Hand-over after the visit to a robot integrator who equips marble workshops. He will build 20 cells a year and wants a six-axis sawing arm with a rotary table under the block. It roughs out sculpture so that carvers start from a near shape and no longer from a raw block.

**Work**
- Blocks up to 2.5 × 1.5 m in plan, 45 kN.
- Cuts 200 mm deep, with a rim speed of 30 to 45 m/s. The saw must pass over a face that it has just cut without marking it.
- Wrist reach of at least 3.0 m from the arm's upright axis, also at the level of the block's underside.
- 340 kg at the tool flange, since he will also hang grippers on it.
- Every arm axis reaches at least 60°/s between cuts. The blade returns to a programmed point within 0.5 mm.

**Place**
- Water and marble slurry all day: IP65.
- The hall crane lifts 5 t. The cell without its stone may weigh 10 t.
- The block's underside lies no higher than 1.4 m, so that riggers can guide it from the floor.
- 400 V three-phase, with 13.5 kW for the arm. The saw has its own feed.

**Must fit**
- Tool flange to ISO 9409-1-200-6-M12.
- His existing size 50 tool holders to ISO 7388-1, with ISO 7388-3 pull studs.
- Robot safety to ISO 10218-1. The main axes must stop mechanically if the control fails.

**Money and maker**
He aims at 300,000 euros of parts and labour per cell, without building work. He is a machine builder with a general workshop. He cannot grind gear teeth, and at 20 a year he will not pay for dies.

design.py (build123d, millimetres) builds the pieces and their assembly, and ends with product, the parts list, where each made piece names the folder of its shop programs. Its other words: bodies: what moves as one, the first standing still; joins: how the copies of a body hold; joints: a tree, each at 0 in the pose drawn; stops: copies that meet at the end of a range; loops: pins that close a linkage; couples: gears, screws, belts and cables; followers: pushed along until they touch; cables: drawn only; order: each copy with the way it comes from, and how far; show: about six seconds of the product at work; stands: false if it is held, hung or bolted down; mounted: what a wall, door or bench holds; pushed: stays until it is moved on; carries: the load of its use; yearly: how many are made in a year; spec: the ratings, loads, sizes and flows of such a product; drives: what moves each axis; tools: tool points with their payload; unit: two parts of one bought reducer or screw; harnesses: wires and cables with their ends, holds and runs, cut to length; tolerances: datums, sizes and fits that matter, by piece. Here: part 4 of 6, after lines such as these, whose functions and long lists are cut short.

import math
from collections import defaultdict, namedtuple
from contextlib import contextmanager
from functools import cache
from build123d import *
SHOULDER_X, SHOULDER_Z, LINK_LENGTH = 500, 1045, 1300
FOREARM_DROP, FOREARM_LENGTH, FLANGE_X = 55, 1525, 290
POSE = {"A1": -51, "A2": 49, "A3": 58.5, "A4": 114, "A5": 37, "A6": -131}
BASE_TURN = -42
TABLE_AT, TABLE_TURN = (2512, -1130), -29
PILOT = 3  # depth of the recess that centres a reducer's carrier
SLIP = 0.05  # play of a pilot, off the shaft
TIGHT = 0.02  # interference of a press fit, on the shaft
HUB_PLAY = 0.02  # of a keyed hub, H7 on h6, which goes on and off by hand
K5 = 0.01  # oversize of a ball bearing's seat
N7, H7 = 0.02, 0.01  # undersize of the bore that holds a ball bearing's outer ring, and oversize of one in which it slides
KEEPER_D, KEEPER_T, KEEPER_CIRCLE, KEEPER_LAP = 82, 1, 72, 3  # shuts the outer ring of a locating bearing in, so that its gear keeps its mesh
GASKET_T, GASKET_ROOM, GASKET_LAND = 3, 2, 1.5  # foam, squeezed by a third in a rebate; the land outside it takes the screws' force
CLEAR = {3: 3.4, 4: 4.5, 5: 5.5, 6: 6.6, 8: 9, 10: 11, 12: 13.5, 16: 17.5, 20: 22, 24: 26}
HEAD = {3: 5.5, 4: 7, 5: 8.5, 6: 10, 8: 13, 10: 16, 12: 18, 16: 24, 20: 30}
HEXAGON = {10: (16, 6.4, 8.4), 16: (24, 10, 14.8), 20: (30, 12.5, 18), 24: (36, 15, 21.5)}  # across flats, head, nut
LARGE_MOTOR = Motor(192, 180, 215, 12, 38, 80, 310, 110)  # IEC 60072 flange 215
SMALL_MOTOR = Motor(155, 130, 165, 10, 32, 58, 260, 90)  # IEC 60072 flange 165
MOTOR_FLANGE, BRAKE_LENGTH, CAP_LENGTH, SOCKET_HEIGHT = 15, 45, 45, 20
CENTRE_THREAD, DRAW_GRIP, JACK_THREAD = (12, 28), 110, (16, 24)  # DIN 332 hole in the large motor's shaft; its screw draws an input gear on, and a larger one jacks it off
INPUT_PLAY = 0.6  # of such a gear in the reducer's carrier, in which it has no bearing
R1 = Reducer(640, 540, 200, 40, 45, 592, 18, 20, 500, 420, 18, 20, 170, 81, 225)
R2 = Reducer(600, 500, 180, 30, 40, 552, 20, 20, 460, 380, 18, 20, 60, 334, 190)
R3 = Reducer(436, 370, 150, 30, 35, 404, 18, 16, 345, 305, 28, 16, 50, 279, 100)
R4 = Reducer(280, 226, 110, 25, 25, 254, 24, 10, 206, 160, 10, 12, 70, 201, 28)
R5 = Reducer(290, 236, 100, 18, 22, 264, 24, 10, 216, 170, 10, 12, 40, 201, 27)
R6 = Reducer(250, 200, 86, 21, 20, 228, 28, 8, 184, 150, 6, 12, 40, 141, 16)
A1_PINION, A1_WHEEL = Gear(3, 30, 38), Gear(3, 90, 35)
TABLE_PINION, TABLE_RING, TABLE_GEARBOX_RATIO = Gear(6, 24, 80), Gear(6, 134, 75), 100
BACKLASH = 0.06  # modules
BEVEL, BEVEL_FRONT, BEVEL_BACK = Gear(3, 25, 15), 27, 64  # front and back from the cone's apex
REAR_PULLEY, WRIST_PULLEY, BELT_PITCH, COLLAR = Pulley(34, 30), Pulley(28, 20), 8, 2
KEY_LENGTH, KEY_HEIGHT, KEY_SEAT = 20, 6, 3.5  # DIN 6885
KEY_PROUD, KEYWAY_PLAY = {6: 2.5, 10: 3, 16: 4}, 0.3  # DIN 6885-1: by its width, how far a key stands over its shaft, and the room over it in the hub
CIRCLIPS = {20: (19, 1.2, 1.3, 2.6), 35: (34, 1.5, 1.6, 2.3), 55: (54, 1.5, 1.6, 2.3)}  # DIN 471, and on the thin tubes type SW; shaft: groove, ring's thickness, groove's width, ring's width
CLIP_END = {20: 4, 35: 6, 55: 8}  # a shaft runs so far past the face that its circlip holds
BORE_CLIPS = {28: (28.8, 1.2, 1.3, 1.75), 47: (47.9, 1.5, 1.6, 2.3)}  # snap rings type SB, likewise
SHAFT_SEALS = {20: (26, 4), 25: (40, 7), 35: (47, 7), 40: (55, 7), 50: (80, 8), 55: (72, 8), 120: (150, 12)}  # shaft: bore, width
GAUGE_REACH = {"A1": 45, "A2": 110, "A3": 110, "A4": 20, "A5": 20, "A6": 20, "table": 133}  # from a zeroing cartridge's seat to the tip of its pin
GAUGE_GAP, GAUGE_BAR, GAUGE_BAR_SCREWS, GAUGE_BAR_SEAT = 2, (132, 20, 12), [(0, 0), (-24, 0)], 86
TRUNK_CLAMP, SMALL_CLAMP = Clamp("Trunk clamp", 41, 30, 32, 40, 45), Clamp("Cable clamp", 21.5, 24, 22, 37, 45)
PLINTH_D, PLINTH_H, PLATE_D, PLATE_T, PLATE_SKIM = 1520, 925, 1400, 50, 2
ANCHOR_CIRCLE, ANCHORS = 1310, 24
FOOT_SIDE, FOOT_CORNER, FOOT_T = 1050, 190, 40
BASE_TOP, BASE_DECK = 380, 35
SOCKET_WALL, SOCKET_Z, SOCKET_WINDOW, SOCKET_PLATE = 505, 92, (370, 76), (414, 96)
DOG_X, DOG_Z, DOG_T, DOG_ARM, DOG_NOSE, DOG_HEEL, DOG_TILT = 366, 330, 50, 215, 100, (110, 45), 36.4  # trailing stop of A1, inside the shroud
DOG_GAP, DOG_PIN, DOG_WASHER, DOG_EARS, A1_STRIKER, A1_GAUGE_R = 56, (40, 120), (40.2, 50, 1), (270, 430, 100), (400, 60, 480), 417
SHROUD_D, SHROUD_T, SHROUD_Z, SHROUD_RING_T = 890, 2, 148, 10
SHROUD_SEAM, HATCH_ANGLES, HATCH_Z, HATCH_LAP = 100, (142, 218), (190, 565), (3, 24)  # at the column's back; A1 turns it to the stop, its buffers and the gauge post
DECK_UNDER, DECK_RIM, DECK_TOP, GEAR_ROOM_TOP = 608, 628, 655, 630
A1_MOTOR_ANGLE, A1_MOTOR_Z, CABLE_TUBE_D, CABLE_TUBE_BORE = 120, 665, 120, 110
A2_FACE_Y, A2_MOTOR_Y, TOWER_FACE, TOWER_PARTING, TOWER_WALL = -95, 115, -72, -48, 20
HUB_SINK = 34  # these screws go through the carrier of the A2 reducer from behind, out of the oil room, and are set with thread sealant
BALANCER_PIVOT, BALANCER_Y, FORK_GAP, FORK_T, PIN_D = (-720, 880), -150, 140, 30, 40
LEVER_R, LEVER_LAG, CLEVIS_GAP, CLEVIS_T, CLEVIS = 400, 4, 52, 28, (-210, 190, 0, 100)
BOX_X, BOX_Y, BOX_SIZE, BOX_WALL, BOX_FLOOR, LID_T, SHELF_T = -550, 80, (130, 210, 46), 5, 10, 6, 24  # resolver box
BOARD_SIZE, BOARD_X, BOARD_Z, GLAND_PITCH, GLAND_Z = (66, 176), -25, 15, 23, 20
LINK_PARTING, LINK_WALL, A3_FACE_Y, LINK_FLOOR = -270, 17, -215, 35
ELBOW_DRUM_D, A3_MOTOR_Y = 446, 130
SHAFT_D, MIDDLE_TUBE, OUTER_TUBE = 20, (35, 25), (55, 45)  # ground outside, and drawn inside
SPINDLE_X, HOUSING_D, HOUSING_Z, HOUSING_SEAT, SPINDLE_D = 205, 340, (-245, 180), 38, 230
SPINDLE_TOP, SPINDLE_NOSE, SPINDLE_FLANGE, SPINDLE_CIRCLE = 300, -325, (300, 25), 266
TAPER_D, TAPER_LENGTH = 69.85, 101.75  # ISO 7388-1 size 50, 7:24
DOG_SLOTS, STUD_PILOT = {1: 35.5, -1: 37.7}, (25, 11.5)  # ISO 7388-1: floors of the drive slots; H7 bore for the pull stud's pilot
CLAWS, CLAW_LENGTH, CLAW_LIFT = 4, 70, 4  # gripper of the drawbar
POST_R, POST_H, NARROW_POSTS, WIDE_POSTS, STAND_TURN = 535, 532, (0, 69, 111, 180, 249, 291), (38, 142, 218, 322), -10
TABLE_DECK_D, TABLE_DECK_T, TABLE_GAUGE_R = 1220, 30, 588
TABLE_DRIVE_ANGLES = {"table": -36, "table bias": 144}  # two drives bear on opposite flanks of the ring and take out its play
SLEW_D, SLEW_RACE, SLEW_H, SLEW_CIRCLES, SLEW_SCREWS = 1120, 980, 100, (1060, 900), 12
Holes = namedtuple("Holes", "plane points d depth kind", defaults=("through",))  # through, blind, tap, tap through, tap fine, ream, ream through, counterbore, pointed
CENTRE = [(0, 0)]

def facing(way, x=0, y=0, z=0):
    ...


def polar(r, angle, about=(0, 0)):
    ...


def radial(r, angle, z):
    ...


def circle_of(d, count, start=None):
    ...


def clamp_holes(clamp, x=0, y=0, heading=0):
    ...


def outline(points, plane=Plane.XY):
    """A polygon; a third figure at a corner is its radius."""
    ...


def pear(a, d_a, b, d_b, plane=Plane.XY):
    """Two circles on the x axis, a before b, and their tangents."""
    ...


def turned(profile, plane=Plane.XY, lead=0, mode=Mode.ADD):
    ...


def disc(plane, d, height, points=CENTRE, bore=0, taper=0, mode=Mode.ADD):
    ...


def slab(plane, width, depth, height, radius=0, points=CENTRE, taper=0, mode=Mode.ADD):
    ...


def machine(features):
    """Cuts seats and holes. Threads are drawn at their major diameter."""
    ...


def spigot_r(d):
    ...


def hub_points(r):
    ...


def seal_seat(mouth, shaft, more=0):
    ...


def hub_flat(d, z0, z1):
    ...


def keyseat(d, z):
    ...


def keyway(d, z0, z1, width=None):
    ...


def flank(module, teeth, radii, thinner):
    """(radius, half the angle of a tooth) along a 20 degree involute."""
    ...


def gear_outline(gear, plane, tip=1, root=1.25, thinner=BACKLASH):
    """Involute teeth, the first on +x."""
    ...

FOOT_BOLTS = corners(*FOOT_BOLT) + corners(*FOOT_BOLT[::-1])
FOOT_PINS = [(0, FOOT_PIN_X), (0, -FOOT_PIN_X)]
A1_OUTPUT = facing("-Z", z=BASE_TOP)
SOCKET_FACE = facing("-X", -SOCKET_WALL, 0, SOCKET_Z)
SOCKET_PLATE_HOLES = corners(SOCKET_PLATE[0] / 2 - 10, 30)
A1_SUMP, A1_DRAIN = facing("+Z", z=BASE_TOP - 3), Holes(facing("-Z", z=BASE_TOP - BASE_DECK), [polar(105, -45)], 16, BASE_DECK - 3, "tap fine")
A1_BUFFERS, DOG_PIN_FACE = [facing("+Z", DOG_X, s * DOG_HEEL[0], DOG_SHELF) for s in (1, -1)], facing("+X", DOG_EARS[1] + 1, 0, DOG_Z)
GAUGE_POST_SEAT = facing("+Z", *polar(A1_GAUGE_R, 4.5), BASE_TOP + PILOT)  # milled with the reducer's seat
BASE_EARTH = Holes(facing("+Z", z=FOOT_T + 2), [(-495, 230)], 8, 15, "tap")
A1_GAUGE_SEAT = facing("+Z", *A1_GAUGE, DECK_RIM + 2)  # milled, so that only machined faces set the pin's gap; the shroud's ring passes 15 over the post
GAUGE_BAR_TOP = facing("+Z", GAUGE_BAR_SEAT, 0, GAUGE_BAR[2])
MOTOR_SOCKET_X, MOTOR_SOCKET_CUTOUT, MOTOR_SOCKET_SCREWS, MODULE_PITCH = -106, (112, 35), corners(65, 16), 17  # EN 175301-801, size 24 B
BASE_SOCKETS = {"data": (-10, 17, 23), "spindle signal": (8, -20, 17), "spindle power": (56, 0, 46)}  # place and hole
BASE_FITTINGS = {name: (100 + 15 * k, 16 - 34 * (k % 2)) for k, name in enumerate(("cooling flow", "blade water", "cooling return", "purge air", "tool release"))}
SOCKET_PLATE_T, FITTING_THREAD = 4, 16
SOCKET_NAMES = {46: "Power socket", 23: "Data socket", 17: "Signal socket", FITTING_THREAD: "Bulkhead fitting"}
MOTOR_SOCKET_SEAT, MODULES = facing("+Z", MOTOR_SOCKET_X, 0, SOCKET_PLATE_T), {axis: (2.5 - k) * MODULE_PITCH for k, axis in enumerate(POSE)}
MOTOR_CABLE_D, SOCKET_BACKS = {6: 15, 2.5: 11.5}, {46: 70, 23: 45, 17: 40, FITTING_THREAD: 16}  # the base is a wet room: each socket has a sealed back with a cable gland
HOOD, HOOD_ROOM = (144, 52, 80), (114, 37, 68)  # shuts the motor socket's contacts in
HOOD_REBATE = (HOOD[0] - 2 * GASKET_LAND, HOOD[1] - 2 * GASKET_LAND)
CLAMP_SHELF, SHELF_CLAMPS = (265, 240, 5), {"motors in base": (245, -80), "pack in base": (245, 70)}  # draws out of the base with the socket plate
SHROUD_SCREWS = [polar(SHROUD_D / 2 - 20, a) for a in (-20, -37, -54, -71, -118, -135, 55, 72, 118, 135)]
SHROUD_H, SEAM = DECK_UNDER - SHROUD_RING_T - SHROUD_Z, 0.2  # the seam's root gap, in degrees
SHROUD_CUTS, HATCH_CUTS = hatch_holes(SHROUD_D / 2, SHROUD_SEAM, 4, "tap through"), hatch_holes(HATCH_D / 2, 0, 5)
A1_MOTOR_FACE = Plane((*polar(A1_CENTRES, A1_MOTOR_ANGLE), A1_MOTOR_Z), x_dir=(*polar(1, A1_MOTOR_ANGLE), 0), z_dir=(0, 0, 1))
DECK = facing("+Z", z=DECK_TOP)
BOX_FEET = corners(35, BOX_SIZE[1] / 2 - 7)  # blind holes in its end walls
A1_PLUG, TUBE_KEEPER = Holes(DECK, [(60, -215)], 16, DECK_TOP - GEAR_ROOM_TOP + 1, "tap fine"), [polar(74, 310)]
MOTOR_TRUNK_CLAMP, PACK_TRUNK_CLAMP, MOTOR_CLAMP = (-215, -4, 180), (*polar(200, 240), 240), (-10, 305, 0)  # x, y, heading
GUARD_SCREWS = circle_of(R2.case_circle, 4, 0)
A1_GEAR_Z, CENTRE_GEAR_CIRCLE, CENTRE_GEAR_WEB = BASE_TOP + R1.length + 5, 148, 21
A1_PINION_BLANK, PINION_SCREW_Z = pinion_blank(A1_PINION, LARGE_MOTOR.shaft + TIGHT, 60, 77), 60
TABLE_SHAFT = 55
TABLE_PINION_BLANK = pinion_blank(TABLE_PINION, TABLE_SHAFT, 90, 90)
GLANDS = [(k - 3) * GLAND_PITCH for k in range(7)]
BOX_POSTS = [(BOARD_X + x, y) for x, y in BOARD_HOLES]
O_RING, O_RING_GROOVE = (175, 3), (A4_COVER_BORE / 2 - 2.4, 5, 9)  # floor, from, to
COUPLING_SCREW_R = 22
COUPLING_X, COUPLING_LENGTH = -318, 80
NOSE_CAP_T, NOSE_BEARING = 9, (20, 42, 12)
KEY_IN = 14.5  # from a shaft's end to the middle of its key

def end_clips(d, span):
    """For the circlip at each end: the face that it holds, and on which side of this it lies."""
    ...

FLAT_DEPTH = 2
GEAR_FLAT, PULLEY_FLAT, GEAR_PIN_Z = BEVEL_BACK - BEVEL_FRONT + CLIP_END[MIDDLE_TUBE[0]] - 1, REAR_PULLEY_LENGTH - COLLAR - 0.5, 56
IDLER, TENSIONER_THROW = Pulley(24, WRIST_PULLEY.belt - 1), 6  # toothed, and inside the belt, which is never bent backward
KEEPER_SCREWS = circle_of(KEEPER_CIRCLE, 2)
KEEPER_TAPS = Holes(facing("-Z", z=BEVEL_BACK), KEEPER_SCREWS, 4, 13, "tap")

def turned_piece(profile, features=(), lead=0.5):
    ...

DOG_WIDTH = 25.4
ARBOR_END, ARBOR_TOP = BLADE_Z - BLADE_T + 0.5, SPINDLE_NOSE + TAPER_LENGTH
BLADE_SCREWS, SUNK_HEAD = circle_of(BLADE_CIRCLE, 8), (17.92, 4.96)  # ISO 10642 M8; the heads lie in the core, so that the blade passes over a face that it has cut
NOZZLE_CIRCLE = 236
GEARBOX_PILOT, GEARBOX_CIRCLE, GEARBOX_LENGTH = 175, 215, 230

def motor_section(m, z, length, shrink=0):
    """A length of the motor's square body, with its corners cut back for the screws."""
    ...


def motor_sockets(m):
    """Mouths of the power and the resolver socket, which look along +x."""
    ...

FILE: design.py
def make_motor_rotor(m):
    length, journal = m.length - BRAKE_LENGTH - CAP_LENGTH, m.shaft / 2 + 3.5
    with BuildPart() as part:
        turned([(0, 15 - m.length), (journal, 15 - m.length), (journal, 15 - length), (m.rotor / 2, 15 - length), (m.rotor / 2, -25), (journal, -25), (journal, 5),
                ((m.shaft + TIGHT) / 2, 5), ((m.shaft + TIGHT) / 2, m.shaft_length), (0, m.shaft_length)], lead=0.5)
        slab(Plane.XY.offset(12), 8, 10, m.shaft_length - 17, points=[(m.shaft / 2 + KEY_PROUD[10] - 4, 0)])
        if m is LARGE_MOTOR:
            disc(Plane.XY.offset(m.shaft_length), CENTRE_THREAD[0], -CENTRE_THREAD[1], mode=Mode.SUBTRACT)
    return part.part


def make_motor_brake(m):
    with BuildPart() as part:
        motor_section(m, BRAKE_LENGTH + CAP_LENGTH - m.length, BRAKE_LENGTH, 2)
        disc(facing("+X", *motor_sockets(m)[0]), 40 if m is LARGE_MOTOR else 26, -SOCKET_HEIGHT - 5)
        disc(Plane.XY, m.shaft + 8, -m.length, mode=Mode.SUBTRACT)
    return part.part


def make_motor_resolver(m):
    with BuildPart() as part:
        motor_section(m, CAP_LENGTH - m.length, CAP_LENGTH)
        turned([(0, -m.length), (m.flange * 0.42, -m.length), (m.flange * 0.42 + CAP_LENGTH, CAP_LENGTH - m.length), (0, CAP_LENGTH - m.length)], mode=Mode.INTERSECT)
        disc(facing("+X", *motor_sockets(m)[1]), 20, -SOCKET_HEIGHT - 5)
        disc(Plane.XY, m.shaft + 8, 12 - m.length, mode=Mode.SUBTRACT)
    return part.part


def reducer_races(r):
    """Bore and outside radius of the two main bearings, and the z span of each."""
    width = round(r.length * 0.14)
    return r.hub / 2 - 6, r.body / 2 - 4, [(-16 - width, -16), (10 - r.length, 10 + width - r.length)]


def make_reducer_case(r):
    _, outer, spans = reducer_races(r)
    body = (r.body - SLIP) / 2 if r in (R2, R3) else spigot_r(r.body)  # these two set the mesh of the motor's gear
    with BuildPart() as part:
        turned([(r.hub / 2 + 0.5, -r.length), (body, -r.length), (body, -r.step - r.thick), (r.flange / 2, -r.step - r.thick), (r.flange / 2, -r.step), (body, -r.step), (body, -4), (r.hub / 2 + 0.5, -4)], lead=1)
        for z0, z1 in [*spans, (-13, -6)]:
            disc(Plane.XY.offset(z0), 2 * outer, z1 - z0, mode=Mode.SUBTRACT)
        disc(Plane.XY.offset(-r.step), CLEAR[r.case_screw], -r.thick, circle_of(r.case_circle, r.case_count), mode=Mode.SUBTRACT)
        if r is R2:
            disc(Plane.XY.offset(-r.step), 5, -12, GUARD_SCREWS, mode=Mode.SUBTRACT)
    return part.part


def make_reducer_carrier(r):
    inner, _, spans = reducer_races(r)
    with BuildPart() as part:
        turned([(r.bore / 2 + 0.05, -r.length), (spigot_r(r.hub), -r.length), (spigot_r(r.hub), 0), (r.bore / 2 + 0.05, 0)], lead=0.5)
        for z0, z1 in spans:
            disc(Plane.XY.offset(z0 - 0.05), r.body, z1 - z0 + 0.1, bore=2 * inner - 0.1, mode=Mode.SUBTRACT)
        disc(Plane.XY.offset(-30.1), r.bore + 21, 20.2, mode=Mode.SUBTRACT)
        if r not in (R1, R4, R5):
            disc(Plane.XY, r.bore + 4, -4)  # sealing cap
        if r is R2:
            disc(Plane.XY.offset(-r.length), HEAD[r.hub_screw] + 3, HUB_SINK, hub_points(r), mode=Mode.SUBTRACT)
        if r in (R2, R4):
            disc(Plane.XY, CLEAR[r.hub_screw], -r.length, hub_points(r), mode=Mode.SUBTRACT)
        else:
            disc(Plane.XY, r.hub_screw, -2.5 * r.hub_screw, hub_points(r), mode=Mode.SUBTRACT)
    return part.part


def make_reducer_bearing(r):
    inner, outer, spans = reducer_races(r)
    with BuildPart() as part:
        disc(Plane.XY, 2 * outer, spans[0][1] - spans[0][0], bore=2 * inner)
    return part.part


def make_reducer_seal(r):
    outer, lip = reducer_races(r)[1], spigot_r(r.hub)
    with BuildPart() as part:
        turned([(lip, -12), (lip + 1.5, -12), (lip + 2.5, -8), (outer - 1.5, -8), (outer - 1.5, -13), (outer, -13), (outer, -6), (lip + 1.5, -6)])
    return part.part


def make_sealing_cap():
    """It closes the bore of the A5 carrier, through which an anvil backs the input gear while the cross shaft is pressed in"""
    with BuildPart() as part:
        disc(Plane.XY, R5.bore + 0.3, -4)
    return part.part


def make_reducer_input(r):
    """The input gear, with the seat for what drives it."""
    with BuildPart() as part:
        disc(Plane.XY.offset(-5), r.bore - (SLIP if r is R1 else 0), 5 - r.length - (5 + PILOT if r is R1 else 0))
        disc(Plane.XY.offset(-30), r.bore + 20, 20)
        if r is R1:
            disc(Plane.XY, CABLE_TUBE_D + 4, -300, mode=Mode.SUBTRACT)
            disc(Plane.XY.offset(-r.length - 5 - PILOT), 8, 20, circle_of(CENTRE_GEAR_CIRCLE, 6), mode=Mode.SUBTRACT)
        else:
            end, (shaft, depth) = -r.length, {R4: (OUTER_TUBE[0] + HUB_PLAY, 50), R5: (SHAFT_D - TIGHT, 45), R6: (SHAFT_D + HUB_PLAY, 42)}[r]
            if r is R4:
                disc(Plane.XY, MIDDLE_TUBE[0] + 7, -r.length, mode=Mode.SUBTRACT)
                machine([seal_seat(Plane.XY.offset(-5), MIDDLE_TUBE[0])])
            disc(Plane.XY.offset(end), shaft, depth, mode=Mode.SUBTRACT)
            if r is R4:
                hub_flat(OUTER_TUBE[0], end, end + depth)
            elif r is R5:
                slab(Plane.XY.offset(end), 10, shaft, depth, points=[(shaft / 2 - FLAT_DEPTH + 5, 0)])
            else:
                keyway(shaft, end, end + depth)
    return part.part


MOTOR_SHAFT_ENDS = {R2: A2_FACE_Y - A2_MOTOR_Y + LARGE_MOTOR.shaft_length, R3: A3_FACE_Y - A3_MOTOR_Y + LARGE_MOTOR.shaft_length}  # from the carrier's face


def make_motor_input_gear(r):
    """It is drawn on to the motor's shaft on the bench, and slides into mesh with the reducer's spur gears as the motor goes in."""
    end, outside, seat = MOTOR_SHAFT_ENDS[r], (r.bore - INPUT_PLAY) / 2, LARGE_MOTOR.shaft / 2
    mouth, head, hole, jack = end - 70, end + DRAW_GRIP, CLEAR[CENTRE_THREAD[0]] / 2, JACK_THREAD[0] / 2
    neck = [(28, mouth), (28, end + 15), (19, end + 25), (19, -r.length - 36), (r.bore / 2, -r.length - 25), (r.bore / 2, -r.length - 1), (outside, 1 - r.length)] if r is R3 else [(outside, mouth)]
    with BuildPart() as part:
        turned([(seat + 1, mouth), *neck, (outside, -8), (outside - 1.5, -5), (10, -5), (10, head), (hole, head), (hole, end + JACK_THREAD[1]), (jack, end + JACK_THREAD[1]), (jack, end),
                (seat, end), (seat, mouth + 2)])
        keyway(LARGE_MOTOR.shaft, mouth, end)
    return part.part


def make_bevel_gear(shaft, pinned=False):
    """Mitre gear with its apex at the origin and a gap on +x."""
    pitch_r = BEVEL.module * BEVEL.teeth / 2
    cone, m = pitch_r * math.sqrt(2), BEVEL.module
    small = 1 - BEVEL.width / cone
    tip, root = polar(m, -45, (pitch_r, pitch_r)), polar(2.2 * m, 135, (pitch_r, pitch_r))
    side = [polar(r, 180 / (BEVEL.teeth * math.sqrt(2)) - half, (-cone, 0)) for r, half in flank(m, BEVEL.teeth * math.sqrt(2), [cone - 1.2 * m, cone, cone + 1.2 * m], 0.1)]
    gaps = []
    for size in (small - 0.1, 1.03):
        with BuildSketch(Plane((pitch_r * size, 0, pitch_r * size), x_dir=(1, 0, -1), z_dir=(1, 0, 1))) as gap:
            with BuildLine():
                flanks = [ThreePointArc(*[(x * size, s * y * size) for x, y in side]) for s in (1, -1)]
                Line(flanks[0] @ 0, flanks[1] @ 0)
                Line(flanks[0] @ 1, flanks[1] @ 1)
            make_face()
        gaps.append(gap.sketch)
    with BuildPart() as part:
        turned([((shaft + HUB_PLAY) / 2, BEVEL_FRONT), (23.5, BEVEL_FRONT), (tip[0] * small, tip[1] * small), tip, root, (25, root[1] + 2), (25, BEVEL_BACK - COLLAR),
                (shaft / 2 + 3.5, BEVEL_BACK - COLLAR), (shaft / 2 + 3.5, BEVEL_BACK), ((shaft + HUB_PLAY) / 2, BEVEL_BACK)])
        cutter = loft(gaps, ruled=True, mode=Mode.PRIVATE)
        with PolarLocations(0, BEVEL.teeth):
            add(cutter, mode=Mode.SUBTRACT)
        keyway(shaft, 0, BEVEL_BACK) if shaft == SHAFT_D else hub_flat(shaft, BEVEL_FRONT, BEVEL_BACK - COLLAR)
        if pinned:
            disc(facing("+Y", 0, -30, GEAR_PIN_Z), 5, 60, mode=Mode.SUBTRACT)
    return part.part


def pulley_d(pulley):
    return pulley.teeth * BELT_PITCH / math.pi - 1.37


MOTOR_HUB_D, MOTOR_HUB, HUB_SCREW_Z = 52, 23, 12


def pulley_teeth(pulley, plane):
    with BuildSketch(plane) as sketch:
        Circle(pulley_d(pulley) / 2)
        with PolarLocations(pulley_d(pulley) / 2 - 0.9, pulley.teeth):
            Circle(2.6, mode=Mode.SUBTRACT)
    extrude(sketch.sketch, pulley.belt + 3)


def make_pulley(pulley, shaft, hub=COLLAR, flanged=True, play=HUB_PLAY):
    """Timing pulley that stands on its hub, with a recess for the circlip. One of each pair has no flanges, so that the belt slides on."""
    d, on_motor, top = pulley_d(pulley), shaft == SMALL_MOTOR.shaft, hub + pulley.belt + 3
    with BuildPart() as part:
        pulley_teeth(pulley, Plane.XY.offset(hub))
        for z in (hub, top - 1) if flanged else ():
            disc(Plane.XY.offset(z), d + 6, 1)
        if hub:
            disc(Plane.XY, MOTOR_HUB_D if on_motor else shaft + 7.5, hub)
        disc(Plane.XY, shaft + play + K5 * on_motor, top, mode=Mode.SUBTRACT)
        hub_flat(shaft, hub + 1, top) if shaft in (MIDDLE_TUBE[0], OUTER_TUBE[0]) else keyway(shaft, 0, top)
        if on_motor:
            disc(facing("-X", z=HUB_SCREW_Z), 8, MOTOR_HUB_D, mode=Mode.SUBTRACT)
        else:
            disc(Plane.XY.offset(top), shaft + 16, -CLIP_END[shaft], mode=Mode.SUBTRACT)
    return part.part


def make_bore_ring(d):
    groove, thick, _, width = BORE_CLIPS[d]
    with BuildPart() as part:
        disc(Plane.XY, groove, thick, bore=groove - 2 * width)
        slab(Plane.XY, d, 3 * width, thick, points=[(d / 2, 0)], mode=Mode.SUBTRACT)
    return part.part


def make_circlip(d):
    groove, thick, _, width = CIRCLIPS[d]
    lugs = [polar(groove / 2 + 0.8 * width, s * math.degrees(3 * width / groove)) for s in (1, -1)]
    with BuildPart() as part:
        disc(Plane.XY, groove + 2 * width, thick, bore=groove)
        slab(Plane.XY, d, 3 * width, thick, points=[(d / 2, 0)], mode=Mode.SUBTRACT)
        if d == SHAFT_D:
            disc(Plane.XY, 1.5 * width, thick, lugs)
            disc(Plane.XY, 2, thick, lugs, mode=Mode.SUBTRACT)
    return part.part


def make_belt(pulley, centres):
    d = pulley_d(pulley)
    with BuildPart() as part:  # teeth left off
        extrude(pear(0, d + 4.8, centres, d + 4.8), pulley.belt, dir=(0, 0, 1))
        extrude(pear(0, d, centres, d), pulley.belt, dir=(0, 0, 1), mode=Mode.SUBTRACT)
    return part.part


COUPLING_SLIT = Plane.XY.rotated((0, 0, 205))
COUPLING_SCREWS = [Plane(COUPLING_SLIT.location * facing("+Y", COUPLING_SCREW_R, 6, z).location) for z in (11, COUPLING_LENGTH - 11)]


def make_coupling():
    """Its bellows lets the long shaft grow; a screw draws each slit hub shut."""
    seat, bellows = SHAFT_D / 2, [(r, 30 + 4 * k + z) for k in range(5) for r, z in ((28, 1), (24, 1), (24, 3), (28, 3))]
    with BuildPart() as part:
        turned([(seat, 0), (28, 0), *bellows, (28, COUPLING_LENGTH), (SMALL_MOTOR.shaft / 2, COUPLING_LENGTH), (SMALL_MOTOR.shaft / 2, 38), (seat, 38)], lead=0.5)
        keyway(SHAFT_D, 0, 38)
        keyway(SMALL_MOTOR.shaft, 38, COUPLING_LENGTH)
        for z, inward, screw in zip((0, COUPLING_LENGTH), (1, -1), COUPLING_SCREWS):
            slab(COUPLING_SLIT.offset(z), 30, 1.5, 22 * inward, points=[(15, 0)], mode=Mode.SUBTRACT)
            slab(COUPLING_SLIT.offset(z + 22 * inward), 30, 60, 1.5 * inward, points=[(15, 0)], mode=Mode.SUBTRACT)
            for d, depth in ((9.5, 20), (CLEAR[5], -6), (5, -30)):
                disc(screw, d, depth, mode=Mode.SUBTRACT)
    return part.part


BEARINGS = {"6004": NOSE_BEARING, "6204": (20, 47, 14), "6204 2RS": (20, 47, 14), "6007": (35, 62, 14), "6011": (55, 90, 18), "61824": (120, 150, 16)}
DRY_BEARINGS = {"6204": "6204 2RS"}  # beyond a shaft seal no oil reaches it, so it is sealed and greased for life


def make_bearing_ring(name, outer):
    d, outside, width = BEARINGS[name]
    race, ball = d / 2 + 0.16 * (outside - d) + 0.03 * outer, width / 4
    track = [(race, 0), (race, ball), (race - 0.5 * ball, 1.6 * ball), (race - 0.5 * ball, 2.4 * ball), (race, 3 * ball), (race, width)]
    with BuildPart() as part:
        turned([(outside / 2, 0), (outside / 2, width), *track[::-1]] if outer else [(d / 2, 0), *track, (d / 2, width)], lead=0.3)
    return part.part


def make_ring(inside, outside, height):
    with BuildPart() as part:
        disc(Plane.XY, outside, height, bore=inside)
    return part.part


def make_needle_bearing(d, size, over=-H7):
    return make_ring(d + 0.03, size[0] + over, size[1])


def make_shaft_seal(d, size=None):
    """Its back lies on z = 0, and its lip looks toward the oil."""
    outside, width = size or SHAFT_SEALS[d]
    r, rim, wall = d / 2, outside / 2 + 0.1, min(1.5, (outside - d) / 7)
    return turned_piece([(r + 0.3, 0), (rim, 0), (rim, width), (rim - wall, width), (rim - wall, wall), (r + 0.3 + wall, wall), (r + wall, width - 0.5), (r - 0.2, width - 1)], lead=0)


def make_o_ring():
    with BuildPart() as part:
        Torus(O_RING_GROOVE[0] + O_RING[1] / 2, O_RING[1] / 2)
    return part.part


def make_tensioner_hub():
    with BuildPart() as part:
        disc(Plane.XY, 24, 12)
        disc(Plane.XY.offset(12), 30, 23, [(TENSIONER_THROW, 0)])
        disc(Plane.XY, CLEAR[8], 35, mode=Mode.SUBTRACT)
        disc(Plane.XY.offset(24), 14, 11, mode=Mode.SUBTRACT)
        hexagon(facing("+Z", 14, 0, 35), 6, -8, Mode.SUBTRACT)
    return part.part


def make_tensioner_roller():
    with BuildPart() as part:
        pulley_teeth(IDLER, facing("+Z", TENSIONER_THROW, 0, 12.5))
        disc(Plane.XY, 30, 40, [(TENSIONER_THROW, 0)], mode=Mode.SUBTRACT)
    return part.part


def make_key(width):
    with BuildPart() as part:
        with BuildSketch():
            SlotOverall(KEY_LENGTH, width)
        extrude(amount=KEY_HEIGHT)
    return part.part


BARREL_D, BARREL_END, PISTON_D, ROD_D, ROD_LENGTH = 130, 775, 80, 50, 770
BARREL_FLOOR, BARREL_GLAND, PISTON_T = 55, 740, 35  # the piston stays off the floor at dead centre, and off the gland with a buffer of A2 crushed
EYE_PLAY = 3  # of each eye between its cast cheeks
ACCUMULATOR_D, ACCUMULATOR_PORTS, MANIFOLD_X = 180, [(-112, 112), (112, 112)], 310


def make_balancer_cylinder():
    with BuildPart() as part:
        turned([(0, 25), (32, 25), (BARREL_D / 2, 60), (BARREL_D / 2, BARREL_END - 30), (45, BARREL_END), (0, BARREL_END)], facing("+X"))
        disc(facing("+Y", y=(EYE_PLAY - FORK_GAP) / 2), 90, FORK_GAP - EYE_PLAY)
        extrude(outline([(-40, 20, 10), (40, 20, 10), (165, 105, 25), (120, 145, 20), (-120, 145, 20), (-165, 105, 25)], facing("+X", MANIFOLD_X)), -45)
        disc(facing("-X", MANIFOLD_X - 45, 0, 108), 60, 28)  # pressure gauge
        disc(facing("+Y", y=-100), PIN_D + 0.04, 200, mode=Mode.SUBTRACT)
        disc(facing("+X", BARREL_FLOOR), PISTON_D + 0.1, BARREL_GLAND - BARREL_FLOOR, mode=Mode.SUBTRACT)
        disc(facing("+X", 100), ROD_D + 0.1, BARREL_END, mode=Mode.SUBTRACT)
        disc(facing("+X", MANIFOLD_X), 24, -25, ACCUMULATOR_PORTS, mode=Mode.SUBTRACT)
    return part.part


def make_balancer_rod():
    with BuildPart() as part:
        turned([(0, -ROD_LENGTH), (PISTON_D / 2, -ROD_LENGTH), (PISTON_D / 2, PISTON_T - ROD_LENGTH), (ROD_D / 2, PISTON_T - ROD_LENGTH), (ROD_D / 2, -30), (0, -30)], facing("+X"))
        disc(facing("+Y", y=(EYE_PLAY - CLEVIS_GAP) / 2), 88, CLEVIS_GAP - EYE_PLAY, bore=PIN_D + 0.04)
    return part.part


def make_accumulator():
    r = ACCUMULATOR_D / 2
    with BuildPart() as part:
        turned([(0, -20), (12, -20), (12, 0), (22, 0), (22, 20), (r, 20, 66), (r, 215, 76), (12, 215), (12, 228), (0, 228)])
    return part.part


def make_buffer(d, length, stud, stud_length):
    with BuildPart() as part:
        turned([(0, -stud_length), (stud / 2, -stud_length), (stud / 2, 0), (d / 2, 0), (d / 2, length, 2), (0, length)])
    return part.part


def make_gauge_cartridge(reach):
    with BuildPart() as part:
        turned([(0, -reach), (1.5, 1.5 - reach), (1.5, 6 - reach), (3, 6 - reach), (3, -8), (4, -8), (4, 0), (8, 0), (8, 22, 2), (0, 22)])
        with BuildSketch():
            RegularPolygon(8.5, 6, major_radius=False)
        extrude(amount=7)
    return part.part


SPINDLE_PORTS = {"spindle power": (-45, 0), "spindle signal": (10, -62), "blade water": (10, 62), "purge air": (68, 0), "cooling flow": (52, -42), "cooling return": (52, 42), "tool release": (18, 0)}
PURGE_ANGLE = 115  # the line drops behind the housing
PURGE_OUTLET, PURGE_INLET = radial(113, 0, SPINDLE_TOP - 40), radial(SPINDLE_FLANGE[0] / 2 + 12, PURGE_ANGLE, HOUSING_Z[0] - SPINDLE_FLANGE[1] / 2)  # of the air line to the nose's labyrinth


def make_spindle_motor():
    z0, z1 = HOUSING_Z
    r, flange = (SPINDLE_D - SLIP) / 2, z0 - SPINDLE_FLANGE[1]
    with BuildPart() as part:
        turned([(65.05, SPINDLE_NOSE + 10), (85, SPINDLE_NOSE + 10), (85, flange - 18), (100, flange - 18), (100, flange), (SPINDLE_FLANGE[0] / 2, flange), (SPINDLE_FLANGE[0] / 2, z0), (r, z0), (r, z1 + 30),
                (100, z1 + 30), (100, z1 + 48), (108, z1 + 48), (108, SPINDLE_TOP - 12), (96, SPINDLE_TOP), (0, SPINDLE_TOP), (0, z1 - 19), (76, z1 - 19), (76, z0 + 49.9), (65.05, z0 + 49.9)], lead=1)
        disc(Plane.XY.offset(z0), CLEAR[12], -SPINDLE_FLANGE[1], circle_of(SPINDLE_CIRCLE, 8), mode=Mode.SUBTRACT)
        disc(Plane.XY.offset(flange), 10, 12, circle_of(NOZZLE_CIRCLE, 8, 0), mode=Mode.SUBTRACT)
        for name, point in SPINDLE_PORTS.items():
            disc(Plane.XY.offset(SPINDLE_TOP), 44 if name == "spindle power" else 20, SOCKET_HEIGHT, [point])
        with Locations((0, 0, flange - 4)):
            Torus(104, 5)  # water ring
        disc(Plane.XY.offset(z1 + 30), 10, 18, circle_of(204, 8))  # tie screws of the end cap
        for port in (PURGE_OUTLET, PURGE_INLET):
            disc(port, 13, -14)
    return part.part


def make_spindle_rotor():
    z0, z1 = HOUSING_Z
    small = TAPER_D / 2 - (TAPER_LENGTH + 3) * 7 / 48
    with BuildPart() as part:
        turned([(TAPER_D / 2, SPINDLE_NOSE), (65, SPINDLE_NOSE), (65, z0 + 50), (75, z0 + 50), (75, z1 - 19.1), (0, z1 - 19.1),
                (0, ARBOR_TOP + 40), (14.5, ARBOR_TOP + 40), (14.5, ARBOR_TOP + CLAW_LENGTH), (24, ARBOR_TOP + CLAW_LENGTH), (24, ARBOR_TOP + 8), (small, ARBOR_TOP + 3)])  # with the drawbar's end
        slab(Plane.XY.offset(SPINDLE_NOSE), 22, DOG_WIDTH, -12.5, points=[(s * (floor + 12), 0) for s, floor in DOG_SLOTS.items()])
    return part.part


def make_gripper_claw():
    """Disc springs draw the claws shut behind the pull stud; air on the release piston lets them spread."""
    with BuildPart() as part:
        revolve(outline([(10.7, 16), (19, 16), (19, CLAW_LENGTH), (14.5, CLAW_LENGTH), (14.5, 25), (10.7, 25)], Plane.XZ.rotated((0, 0, -35))), Axis.Z, 70)
    return part.part


def make_pull_stud():
    pilot = STUD_PILOT[0] / 2 - 0.01
    return turned_piece([(0, -40), (12, -40), (12, -5), (pilot, -5), (pilot, 0), (18, 0), (18, 7), (10.5, 7), (10.5, 25), (14, 25), (14, 30), (10.5, 34), (0, 34)])  # ISO 7388-3, size 50


def make_panel_socket(d):
    """Round socket or hose fitting that goes into its panel from behind; the panel lies on z = 0."""
    r, back = d / 2, -SOCKET_BACKS[d]
    gland = [(r, back)] if d == FITTING_THREAD else [(r - 3, back), (r - 1, back + 3), (r - 1, back + 14), (r - 3, back + 14), (r - 3, back + 18), (r, back + 18)]
    with BuildPart() as part:
        turned([(0, back), *gland, (r, -4), (r + 3.5, -4), (r + 3.5, 0), (r, 0), (r, 28), (r - 4, 28), (r - 4, 12), (0, 12)])
        if d == FITTING_THREAD:
            disc(Plane.XY.offset(back), 8, 40, mode=Mode.SUBTRACT)
    return part.part


def make_socket_nut(d):
    with BuildPart() as part:
        hexagon(Plane.XY, d + 4, 6)
        disc(Plane.XY, d, 6, mode=Mode.SUBTRACT)
    return part.part


def make_motor_socket():
    """Bulkhead housing with its frame of modules, which are clipped in once their cables are laid."""
    with BuildPart() as part:
        slab(Plane.XY, 140, 43, 5, 4)
        slab(Plane.XY, 120, 43, 29, 5)
        slab(Plane.XY.offset(18), 110, 35, 11, 3, mode=Mode.SUBTRACT)
        slab(Plane.XY.offset(-16), MODULE_PITCH - 1, 33, 42, 1, [(x, 0) for x in MODULES.values()])
        disc(facing("+Y", 0, -27, 16), 8, 54, [(-35, 0), (35, 0)])  # studs of the hood's locking levers
        disc(Plane.XY, CLEAR[4], 5, MOTOR_SOCKET_SCREWS, mode=Mode.SUBTRACT)
    return part.part


def make_terminal_hood():
    """Its rim lies on z = 0; a rubber insert in its back seals round each cable."""
    with BuildPart() as part:
        slab(Plane.XY, *HOOD[:2], -HOOD[2], 5)
        slab(Plane.XY, *HOOD_ROOM[:2], -HOOD_ROOM[2], 3, mode=Mode.SUBTRACT)
        slab(Plane.XY, *HOOD_REBATE, -GASKET_ROOM, 5 - GASKET_LAND, mode=Mode.SUBTRACT)
        disc(Plane.XY, 4, -14, MOTOR_SOCKET_SCREWS, mode=Mode.SUBTRACT)
        for axis, x in MODULES.items():
            disc(Plane.XY, motor_cable(axis)["d"] + 0.2, -HOOD[2], [(x, 0)], mode=Mode.SUBTRACT)
    return part.part


def make_terminal_hood_gasket():
    with BuildPart() as part:
        slab(Plane.XY, *HOOD_REBATE, GASKET_T, 5 - GASKET_LAND)
        slab(Plane.XY, *HOOD_ROOM[:2], GASKET_T, 3, mode=Mode.SUBTRACT)
        disc(Plane.XY, CLEAR[4], GASKET_T, MOTOR_SOCKET_SCREWS, mode=Mode.SUBTRACT)
    return part.part


def make_gland():
    with BuildPart() as part:
        turned([(3.3, -BOX_WALL), (6, -BOX_WALL), (6, 0), (8.3, 0), (8.3, 15), (6, 20), (3.3, 20)])
    return part.part


def make_clamp_half(clamp, cap):
    """Half of a conduit clamp; the foot stands on z = 0 and the conduit runs along x."""
    height, width = clamp.height, clamp.bore + 30
    with BuildPart() as part:
        if cap:
            disc(facing("+X", -clamp.width / 2, 0, height), clamp.bore + 18, clamp.width)
            slab(Plane.XY.offset(height), clamp.width, width, clamp.grip - height, 3)
            slab(Plane.XY.offset(height), 200, 200, -200, mode=Mode.SUBTRACT)
            disc(Plane.XY.offset(clamp.grip), 11, 100, clamp_holes(clamp), mode=Mode.SUBTRACT)
        else:
            slab(Plane.XY, clamp.width, width, height, 3)
        disc(facing("+X", -50, 0, height), clamp.bore, 100, mode=Mode.SUBTRACT)
        disc(Plane.XY, CLEAR[6], 200, clamp_holes(clamp), mode=Mode.SUBTRACT)
    return part.part


SLEW_STEP, SLEW_OUTER_H = 10, 70


def make_slewing_outer_ring():
    r = SLEW_RACE / 2 + 0.05
    with BuildPart() as part:
        turned([(r + 2, 0), (SLEW_D / 2, 0), (SLEW_D / 2, SLEW_OUTER_H), (r + 2, SLEW_OUTER_H), (r + 2, 52), (r + 14, 40), (r + 2, 28)])
        disc(Plane.XY, CLEAR[16], SLEW_H, circle_of(SLEW_CIRCLES[0], SLEW_SCREWS), mode=Mode.SUBTRACT)
    return part.part


def make_slewing_inner_ring():
    r = SLEW_RACE / 2 - 0.05
    with BuildPart() as part:
        turned([(0, SLEW_STEP), (r, SLEW_STEP), (r, 26), (r + 14, 40), (r, 54), (r, SLEW_H), (418, SLEW_H), (418, SLEW_STEP + TABLE_RING.width), (0, SLEW_STEP + TABLE_RING.width)])
        mesh = Plane.XY.rotated((0, 0, STAND_TURN + TABLE_DRIVE_ANGLES["table"] - TABLE_TURN))
        extrude(gear_outline(TABLE_RING, mesh, 1.25, 0.85, -BACKLASH), SLEW_H, dir=(0, 0, 1), mode=Mode.SUBTRACT)
        disc(Plane.XY.offset(SLEW_H), 16, -36, circle_of(SLEW_CIRCLES[1], SLEW_SCREWS), mode=Mode.SUBTRACT)
    return part.part


CLAMP_HUB_D, CLAMP_HUB_TOP, CLAMP_HUB_SCREW = 70, 32, facing("+Y", -25, 8, 20)  # grips the motor's shaft, which slides in
CLAMP_HUB_PORT = Holes(CLAMP_HUB_SCREW.offset(SMALL_MOTOR.flange / 2 - 8), CENTRE, 16, 60)
GEARBOX_PORT = Plane(Pos(0, 0, -GEARBOX_LENGTH) * Rot(0, 0, 180) * CLAMP_HUB_PORT.plane.location)

def make_table_gearbox():
    room = [(SMALL_MOTOR.pilot / 2, 0), (SMALL_MOTOR.pilot / 2, 5), (CLAMP_HUB_D / 2 + 3, 5), (CLAMP_HUB_D / 2 + 3, CLAMP_HUB_TOP + 3), (26, CLAMP_HUB_TOP + 3)]
    with BuildPart() as part:
        turned([(0, -GEARBOX_LENGTH), (75, -GEARBOX_LENGTH), (75, -170), (95, -160), (95, -20), (122, -20), (122, 0), ((GEARBOX_PILOT - SLIP) / 2, 0), ((GEARBOX_PILOT - SLIP) / 2, 10), (0, 10)], lead=1)
        slab(Plane.XY.offset(-GEARBOX_LENGTH), SMALL_MOTOR.flange, SMALL_MOTOR.flange, CLAMP_HUB_TOP + 2, 16)
        turned([(0, -GEARBOX_LENGTH), *[(r, z - GEARBOX_LENGTH) for r, z in room], (26, -140.1), (75.5, -140.1), (75.5, -39.9), (35.05, -39.9), (35.05, 10), (0, 10)], mode=Mode.SUBTRACT)
        disc(Plane.XY, CLEAR[12], -20, circle_of(GEARBOX_CIRCLE, 8), mode=Mode.SUBTRACT)
        disc(Plane.XY.offset(-GEARBOX_LENGTH), 10, 22, circle_of(SMALL_MOTOR.circle, 4), mode=Mode.SUBTRACT)
        disc(GEARBOX_PORT, CLAMP_HUB_PORT.d, -CLAMP_HUB_PORT.depth, mode=Mode.SUBTRACT)
    return part.part


TABLE_PINION_TOP = TABLE_DECK_T + SLEW_STEP + TABLE_PINION.width - 2  # above the gearbox's flange


def make_table_gearbox_output():
    shoulder = TABLE_PINION_TOP - TABLE_PINION_BLANK[-1][1]
    with BuildPart() as part:
        turned([(0, -100), (16, -100), (16, -140), (75, -140), (75, -40), (35, -40), (35, shoulder), ((TABLE_SHAFT + TIGHT) / 2, shoulder), ((TABLE_SHAFT + TIGHT) / 2, TABLE_PINION_TOP), (0, TABLE_PINION_TOP)], lead=0.5)
        slab(Plane.XY.offset(shoulder + 8), 10, 16, 80, points=[(TABLE_SHAFT / 2 + KEY_PROUD[16] - 5, 0)])
    return part.part


def make_table_gearbox_input():
    seat, hub = (SMALL_MOTOR.shaft + TIGHT) / 2, CLAMP_HUB_D / 2  # as its screw draws it shut; open, the bore is F7
    with BuildPart() as part:
        turned([(seat + 1, 10), (hub, 10), (hub, CLAMP_HUB_TOP), (25, CLAMP_HUB_TOP), (25, 75), (15, 80), (15, 128), (0, 128), (0, 60), (seat, 60), (seat, 12)])
        keyway(SMALL_MOTOR.shaft, 10, 60)
        slab(Plane.XY.offset(10), hub + 2, 2, CLAMP_HUB_TOP - 10, points=[(-hub / 2 - 1, 0)], mode=Mode.SUBTRACT)
        slab(Plane.XY.offset(CLAMP_HUB_TOP), hub, CLAMP_HUB_D, 2, points=[(-hub / 2, 0)], mode=Mode.SUBTRACT)
        for d, depth in ((14, 30), (CLEAR[8], -8), (8, -40)):
            disc(CLAMP_HUB_SCREW, d, depth, mode=Mode.SUBTRACT)
    return part.part


# ================================================================ standard parts
def hexagon(plane, across, height, mode=Mode.ADD):
    with BuildSketch(plane) as sketch:
        RegularPolygon(across / 2, 6, major_radius=False)
    extrude(sketch.sketch, height, mode=mode)


def make_cap_screw(m, length):
    key = {3: 2.5, 4: 3, 5: 4, 6: 5, 8: 6, 10: 8, 12: 10, 16: 14, 20: 17}[m]
    with BuildPart() as part:
        turned([(0, -length), (m / 2, -length), (m / 2, 0), (HEAD[m] / 2, 0), (HEAD[m] / 2, 0.9 * m), (HEAD[m] / 2 - 0.1 * m, m), (0, m)])
        hexagon(Plane.XY.offset(m), key, -0.55 * m, Mode.SUBTRACT)
    return part.part


def make_button_screw():
    with BuildPart() as part:
        turned([(0, -16), (4, -16), (4, 0), (7, 0), (7, 4.4, 3.6), (0, 4.4)])
        hexagon(Plane.XY.offset(4.4), 5, -2.6, Mode.SUBTRACT)
    return part.part


def make_countersunk_screw():
    with BuildPart() as part:
        turned([(0, -20), (4, -20), (4, -SUNK_HEAD[1]), (SUNK_HEAD[0] / 2, 0), (0, 0)])
        hexagon(Plane.XY, 5, -3, Mode.SUBTRACT)
    return part.part


def make_bolt(m, length):
    with BuildPart() as part:
        hexagon(Plane.XY, *HEXAGON[m][:2])
        disc(Plane.XY, m, -length)
    return part.part


def make_nut(m):
    with BuildPart() as part:
        hexagon(Plane.XY, HEXAGON[m][0], HEXAGON[m][2])
        disc(Plane.XY, m, 30, mode=Mode.SUBTRACT)
    return part.part


def make_dowel(d, length):
    return turned_piece([(0, 0), (d / 2, 0), (d / 2, length), (0, length)], lead=d / 10)


def make_diamond_pin():
    with BuildPart() as part:
        add(make_dowel(16 + TIGHT, 24))
        with BuildSketch(Plane.XY.offset(24)):
            Circle(7.9)
            Polygon((-10, 0), (0, -6), (10, 0), (0, 6), align=None, mode=Mode.INTERSECT)
        extrude(amount=16)
    return part.part


def make_oil_plug():
    with BuildPart() as part:
        disc(Plane.XY, 16, -8)  # the thread's 1:16 taper is left off
        hexagon(Plane.XY, 8, -4, Mode.SUBTRACT)
    return part.part


def make_set_screw():
    with BuildPart() as part:
        disc(Plane.XY, 8, -10)
        hexagon(Plane.XY, 4, -3, Mode.SUBTRACT)
    return part.part


def make_earth_stud():
    with BuildPart() as part:
        disc(Plane.XY.offset(-12), 8, 34)
        hexagon(Plane.XY, 17, 8)
        hexagon(Plane.XY.offset(12), 13, 7)
    return part.part


# ================================================================ frames of the links
FOOT_Z = PLINTH_H + PLATE_T - PLATE_SKIM
FB = Pos(0, 0, FOOT_Z) * Rot(0, 0, BASE_TURN)
F1 = Pos(0, 0, FOOT_Z) * Rot(0, 0, POSE["A1"])
F2 = F1 * Pos(SHOULDER_X, 0, SHOULDER_Z) * Rot(0, POSE["A2"] - 90, 0)
F3 = F2 * Pos(LINK_LENGTH, 0, 0) * Rot(0, POSE["A3"], 0)
F4 = F3 * Pos(FOREARM_LENGTH, 0, -FOREARM_DROP) * Rot(POSE["A4"], 0, 0)
F5 = F4 * Rot(0, POSE["A5"], 0)
F6 = F5 * Pos(FLANGE_X, 0, 0) * Rot(POSE["A6"], 0, 0)
FSPINDLE = F6 * Pos(SPINDLE_X, 0, 0)
FSTAND, FTABLE = (Pos(*TABLE_AT) * Rot(0, 0, turn) for turn in (STAND_TURN, TABLE_TURN))
ROD_EYE = polar(LEVER_R, 180 + LEVER_LAG - POSE["A2"], (SHOULDER_X, SHOULDER_Z))
FBALANCER = F1 * Pos(BALANCER_PIVOT[0], BALANCER_Y, BALANCER_PIVOT[1]) * Rot(0, -math.degrees(math.atan2(ROD_EYE[1] - BALANCER_PIVOT[1], ROD_EYE[0] - BALANCER_PIVOT[0])), 0)
BALANCER_LENGTH = math.dist(ROD_EYE, BALANCER_PIVOT)


def at(frame, x=0, y=0, z=0):
    return [round(v, 4) for v in (frame * Pos(x, y, z)).position]


def way(frame, x=0, y=0, z=1):
    return [round(v, 7) for v in (frame * Pos(x, y, z)).position - frame.position]


def on(frame, plane, turn=0):
    return frame * plane.location * Rot(0, 0, turn)


# ================================================================ places, joins and order of assembly
PLACES, BODIES, JOINS, STEPS, CLAMPS, MOTORS, SPINS, BULKHEADS, UNIONS = defaultdict(list), defaultdict(list), [], [[]], {}, {}, {}, {}, {}
OVER = Rot(180, 0, 0)


def fit(name, body, *places):
    """Sets copies of a piece on a body, and gives their names."""
    names = [f"{name}-{len(PLACES[name]) + k + 1}" for k in range(len(places))]
    PLACES[name] += places
    BODIES[body] += names
    return names


def put(names, frame=None, travel=100, **more):
    """One step of the order: the copies come in from the frame's +z."""
    STEPS[-1].append({"put": names, **({"from": way(frame), "travel": travel} if frame else {}), **more})
    return names[0]


def mount(name, body, place, travel=100, side=1):
    return put(fit(name, body, place), (place if side > 0 else place * OVER) if STEPS[-1] else None, travel)


def several(name, body, frame, points, travel=60):
    names = fit(name, body, *[frame * Pos(*p) for p in points])
    put(names, frame, travel)
    return names


def screw_name(m, length):
    """Small and short screws stretch too little to stay tight on a machine that shakes; their thread lock also seals holes that go through."""
    return f"Cap screw M{m}x{length}" + ", thread lock" * (m <= 10 or length < 3 * m)


def screws(m, length, body, frame, points):
    several(screw_name(m, length), body, frame, points, length + 2)


def join(kind, first, *others):
    JOINS.extend([first, other, kind] for other in others)
    return first


def dowels(d, length, body, frame, points, host):
    join("press", host, *several(f"Dowel {d}x{length}", body, frame, points, length))


@contextmanager
def group(name, frame=None, travel=100, **more):
    STEPS.append([])
    yield
    steps = STEPS.pop()
    STEPS[-1].append({"group": name, "steps": steps})
    put(["@" + name], frame, travel, **more)


def reducer(axis, r, case_body, case_place, hub_body, hub_place, input_body=None, input_place=None):
    gear = fit(f"{axis} reducer input gear", input_body, input_place) if input_body else []
    return (fit(f"{axis} reducer case", case_body, case_place) + fit(f"{axis} reducer carrier", hub_body, hub_place) + gear
            + fit(f"{axis} main bearing", case_body, *[case_place * Pos(0, 0, z) for z, _ in reducer_races(r)[2]]) + fit(f"{axis} lip seal", case_body, case_place))


def motor(axis, m, body, place, rotor_body, rotor_place=None):
    size = "Large" if m is LARGE_MOTOR else "Small"
    names = fit(f"{size} motor stator", body, place) + fit(f"{size} motor rotor", rotor_body, rotor_place or place) + fit(f"{size} motor brake", body, place) + fit(f"{size} motor resolver", body, place)
    MOTORS[axis] = (m, place, *names)
    return names


def motor_screws(axis, body, length=30):
    m, place = MOTORS[axis][:2]
    screws(m.screw, length, body, place * OVER * Pos(0, 0, MOTOR_FLANGE), circle_of(m.circle, 4))


def set_screw(body, hub, m):
    mount("Set screw, thread lock", body, on(hub, facing("-X", -(m.shaft + TIGHT) / 2 - 10)), 15)


def case_screws(r, length, body, output):
    screws(r.case_screw, length, body, output * Pos(0, 0, -r.step), circle_of(r.case_circle, r.case_count))


def bearing(name, place, inner_body, outer_body, side=1, travel=80):
    names = fit(f"Bearing {name} inner ring", inner_body, place) + fit(f"Bearing {name} outer ring", outer_body, place)
    put(names, place if side > 0 else place * OVER, travel)
    return names


def seal(d, body, host, place, side=1, travel=40):
    """A shaft seal, pressed into its host; the oil lies toward +z."""
    join("press", host, mount(f"Shaft seal {d}", body, place, travel, side))


def gauge(axis, body, place):
    mount(f"Gauge cartridge {GAUGE_REACH[axis]}", body, place, GAUGE_REACH[axis] + 5)


def gauge_bar(axis, body, pad):
    mount("Gauge bar", body, pad, 20)
    screws(6, 25, body, pad * Pos(0, 0, GAUGE_BAR[2]), GAUGE_BAR_SCREWS)
    gauge(axis, body, on(pad, GAUGE_BAR_TOP))


def key(body, shaft, d, z):
    seat = keyseat(d, z)
    mount(f"Key {seat.d}", body, on(shaft, seat.plane), 10)


def circlip(body, shaft, place, d, clip, travel=12, side=1):
    join("snap", mount(f"Circlip {d}", body, on(place, facing("+Z" if clip[1] > 0 else "-Z", z=clip[0])), travel, side), shaft)


def motor_with_gear(axis, r, body, shaft, output):
    with group(f"{axis} motor", shaft * OVER, 360):
        put(motor(axis, LARGE_MOTOR, body, shaft, f"{axis} rotor"))
        join("press", mount(f"{axis} reducer input gear", f"{axis} rotor", output * Rot(0, 0, 180), 80), MOTORS[axis][3])
        mount(screw_name(CENTRE_THREAD[0], DRAW_GRIP + 20), f"{axis} rotor", output * Pos(0, 0, MOTOR_SHAFT_ENDS[r] + DRAW_GRIP), 25 - MOTOR_SHAFT_ENDS[r])
    motor_screws(axis, body)


def oil_plugs(body, frame, holes):
    """Oil or grease plugs of a gear room, whose metal joints are closed with flange sealant."""
    several("Oil plug", body, on(frame, holes.plane), holes.points, 20)


def clamp(name, size, body, seat, x=0, y=0, heading=0):
    place = seat * Pos(x, y) * Rot(0, 0, heading)
    mount(f"{size.name} foot", body, place, 30)
    cap = mount(f"{size.name} cap", body, place, 30)  # opened again to take its harness
    screws(6, size.screw, body, place * Pos(0, 0, size.grip), clamp_holes(size))
    CLAMPS[name] = {"by": cap, "at": at(place, 0, 0, size.height), "along": way(place, 1, 0, 0)}


def bevel_shaft(name, body, host, host_body, place, d, span, bearing_name, upper, sealed=True):
    """A short shaft with a mitre gear on its lower end. Only the inner rings are pressed: the lower bearing locates it, between a shoulder and a keeper, and the upper one floats."""
    SPINS[body] = (host_body, place * Pos(0, 0, 100))
    if sealed:
        seal(d + 5, host_body, host, place * Pos(0, 0, upper - 1) * OVER, -1)
    lower = bearing(bearing_name, place * Pos(0, 0, BEVEL_BACK), body, host_body, -1)
    keeper = on(place, KEEPER_TAPS.plane)
    mount(f"Bearing keeper {bearing_name}", host_body, keeper, 20)
    screws(4, 12, host_body, keeper * Pos(0, 0, KEEPER_T), KEEPER_SCREWS)
    shaft = mount(name, body, place, 160)
    top = bearing(DRY_BEARINGS.get(bearing_name, bearing_name) if sealed else bearing_name, place * Pos(0, 0, upper), body, host_body)
    for z in (span[0] + KEY_IN, span[1] - KEY_IN) if d == SHAFT_D else ():
        key(body, place, d, z)
    mount(f"Mitre gear {d}", body, place, 50, -1)
    circlip(body, shaft, place, d, end_clips(d, span)[0])
    return join("press", shaft, lower[0], top[0])


FDOG = on(FB, facing("+X", DOG_X, 0, DOG_Z), -DOG_TILT)


def build_base_and_column():
    mount("Plinth", "base", FB * Pos(0, 0, -FOOT_Z))
    mount("Plinth plate", "base", FB * Pos(0, 0, PLATE_SKIM - PLATE_T), 150)
    several("Washer M20", "base", FB * Pos(0, 0, PLATE_SKIM), circle_of(ANCHOR_CIRCLE, ANCHORS))
    several("Nut M20", "base", FB * Pos(0, 0, PLATE_SKIM + 3), circle_of(ANCHOR_CIRCLE, ANCHORS))
    dowels(16, 40, "base", FB * Pos(0, 0, -24), FOOT_PINS[:1], "Plinth plate-1")
    join("press", "Plinth plate-1", mount("Diamond pin", "base", FB * Pos(*FOOT_PINS[1], -24), 40))
    with group("base and column", FB, 150):
        join("press", mount("Column", "column", F1), mount("Cable tube", "column", F1 * Pos(0, 0, DECK_TOP - 3), 320))
        output, gear = on(F1, A1_OUTPUT), F1 * Pos(0, 0, A1_GEAR_Z) * Rot(0, 0, A1_MOTOR_ANGLE)
        SPINS["A1 input"] = ("column", output * Pos(0, 0, -100) * OVER)
        with group("A1 reducer", output, 250):
            put(reducer("A1", R1, "column", output, "base", on(FB, A1_OUTPUT), "A1 input", output))
            mount("Centre gear", "A1 input", gear)
            screws(8, 30, "A1 input", gear * Pos(0, 0, A1_WHEEL.width - 14), circle_of(CENTRE_GEAR_CIRCLE, 6))
        case_screws(R1, 80, "column", output)
        with group("shroud", output, 400):
            join("weld", mount("Shroud", "column", F1 * Pos(0, 0, SHROUD_Z) * Rot(0, 0, SHROUD_SEAM)), mount("Shroud ring", "column", F1 * Pos(0, 0, SHROUD_Z + SHROUD_H)))  # TIG stitches
        screws(8, 30, "column", F1 * Pos(0, 0, DECK_RIM), SHROUD_SCREWS)
        with group("base casting", output, 500):
            base = mount("Base", "base", FB)
            seal(CABLE_TUBE_D, "base", base, on(FB, seal_seat(A1_SUMP, CABLE_TUBE_D).plane))
            oil_plugs("base", FB, A1_DRAIN)
            for face in A1_BUFFERS:
                mount("A1 crush buffer", "base", on(FB, face), 20)
            put(fit("Trailing stop", "trailing stop", FDOG * Pos(0, 0, -DOG_T / 2)), FB, 130)
            put(fit("Thrust washer", "base", *[FDOG * side * Pos(0, 0, DOG_T / 2 + 0.2) for side in (Pos(), OVER)]), FB, 130)
            join("press", base, mount("Trailing stop pin", "base", on(FB, DOG_PIN_FACE.offset(-DOG_PIN[1] - 2)), 130), mount("Gauge post", "base", on(FB, GAUGE_POST_SEAT), 25))
        screws(20, 70, "base", on(FB, A1_OUTPUT.offset(BASE_DECK)), hub_points(R1))
    hatch = F1 * Pos(0, 0, SHROUD_Z)
    put(fit("Shroud hatch", "column", hatch), on(F1, facing("-X")), 60)
    for holes in HATCH_CUTS:
        screws(4, 6, "column", on(hatch, holes.plane), CENTRE)
    several("Foot bolt", "base", FB * Pos(0, 0, FOOT_T + 2), FOOT_BOLTS, 85)
    several("Retaining washer", "column", on(F1, DECK), TUBE_KEEPER)
    screws(8, 16, "column", on(F1, DECK.offset(2)), TUBE_KEEPER)
    several("Earth stud", "base", on(FB, BASE_EARTH.plane), BASE_EARTH.points, 20)
    plate = on(FB, SOCKET_FACE)
    with group("socket plate", plate, 300):
        shelf = FB * Pos(-SOCKET_WALL, 0, SOCKET_Z - TRUNK_CLAMP.height)
        join("weld", mount("Socket plate", "base", plate), put(fit("Clamp shelf", "base", shelf * Pos(0, 0, -CLAMP_SHELF[2])), plate * OVER, 30))  # MAG fillet on the upper side only
        for line, (x, y, d) in {**BASE_SOCKETS, **{line: (*p, FITTING_THREAD) for line, p in BASE_FITTINGS.items()}}.items():
            BULKHEADS[line] = (mount(SOCKET_NAMES[d], "base", plate * Pos(x, y), 40, -1), plate * Pos(x, y))
            mount(SOCKET_NAMES[d] + " nut", "base", plate * Pos(x, y, SOCKET_PLATE_T), 30)
        housing = on(plate, MOTOR_SOCKET_SEAT)
        socket = mount("Motor socket", "base", housing, 30)
        BULKHEADS.update({axis: (socket, housing * Pos(x, 0)) for axis, x in MODULES.items()})
        mount("Terminal hood gasket", "base", housing * Pos(0, 0, -SOCKET_PLATE_T - GASKET_ROOM), 30, -1)
        mount("Terminal hood", "base", housing * Pos(0, 0, -SOCKET_PLATE_T), 30, -1)
        screws(4, 20, "base", housing * Pos(0, 0, 5), MOTOR_SOCKET_SCREWS)
        for name, place in SHELF_CLAMPS.items():
            clamp(name, TRUNK_CLAMP, "base", shelf, *place)
    screws(6, 16, "base", plate * Pos(0, 0, SOCKET_PLATE_T), SOCKET_PLATE_HOLES)
    face = on(F1, A1_MOTOR_FACE)
    rotor = face * Rot(0, 0, 180 / A1_PINION.teeth)
    SPINS["A1 rotor"] = ("column", rotor)
    with group("A1 motor", face, 150):
        put(motor("A1", LARGE_MOTOR, "column", face * OVER, "A1 rotor", rotor * OVER))
        pinion_end = rotor * Pos(0, 0, -5 - A1_PINION_BLANK[-1][1])
        mount("A1 pinion", "A1 rotor", pinion_end, 100, -1)
        set_screw("A1 rotor", pinion_end * Pos(0, 0, PINION_SCREW_Z), LARGE_MOTOR)
    motor_screws("A1", "column")
    oil_plugs("column", F1, A1_PLUG)
    gauge("A1", "column", on(F1, A1_GAUGE_SEAT))
    clamp("motors on column", TRUNK_CLAMP, "column", on(F1, DECK), *MOTOR_TRUNK_CLAMP)
    clamp("pack on column", TRUNK_CLAMP, "column", on(F1, DECK), *PACK_TRUNK_CLAMP)
    box = F1 * Pos(BOX_X, BOX_Y, DECK_TOP)
    with group("resolver box", box):
        mount("Resolver box", "column", box)
        several("Cable gland", "column", on(box, facing("+X", BOX_SIZE[0] / 2, 0, GLAND_Z)), [(y, 0) for y in GLANDS], 20)
    screws(6, 35, "column", box * OVER * Pos(0, 0, SHELF_T), BOX_FEET)
    several("Board spacer", "column", box * Pos(0, 0, BOX_FLOOR), BOX_POSTS)
    mount("Resolver board", "column", box * Pos(BOARD_X, 0, BOARD_Z))
    screws(3, 12, "column", box * Pos(0, 0, BOARD_Z + 1.6), BOX_POSTS)
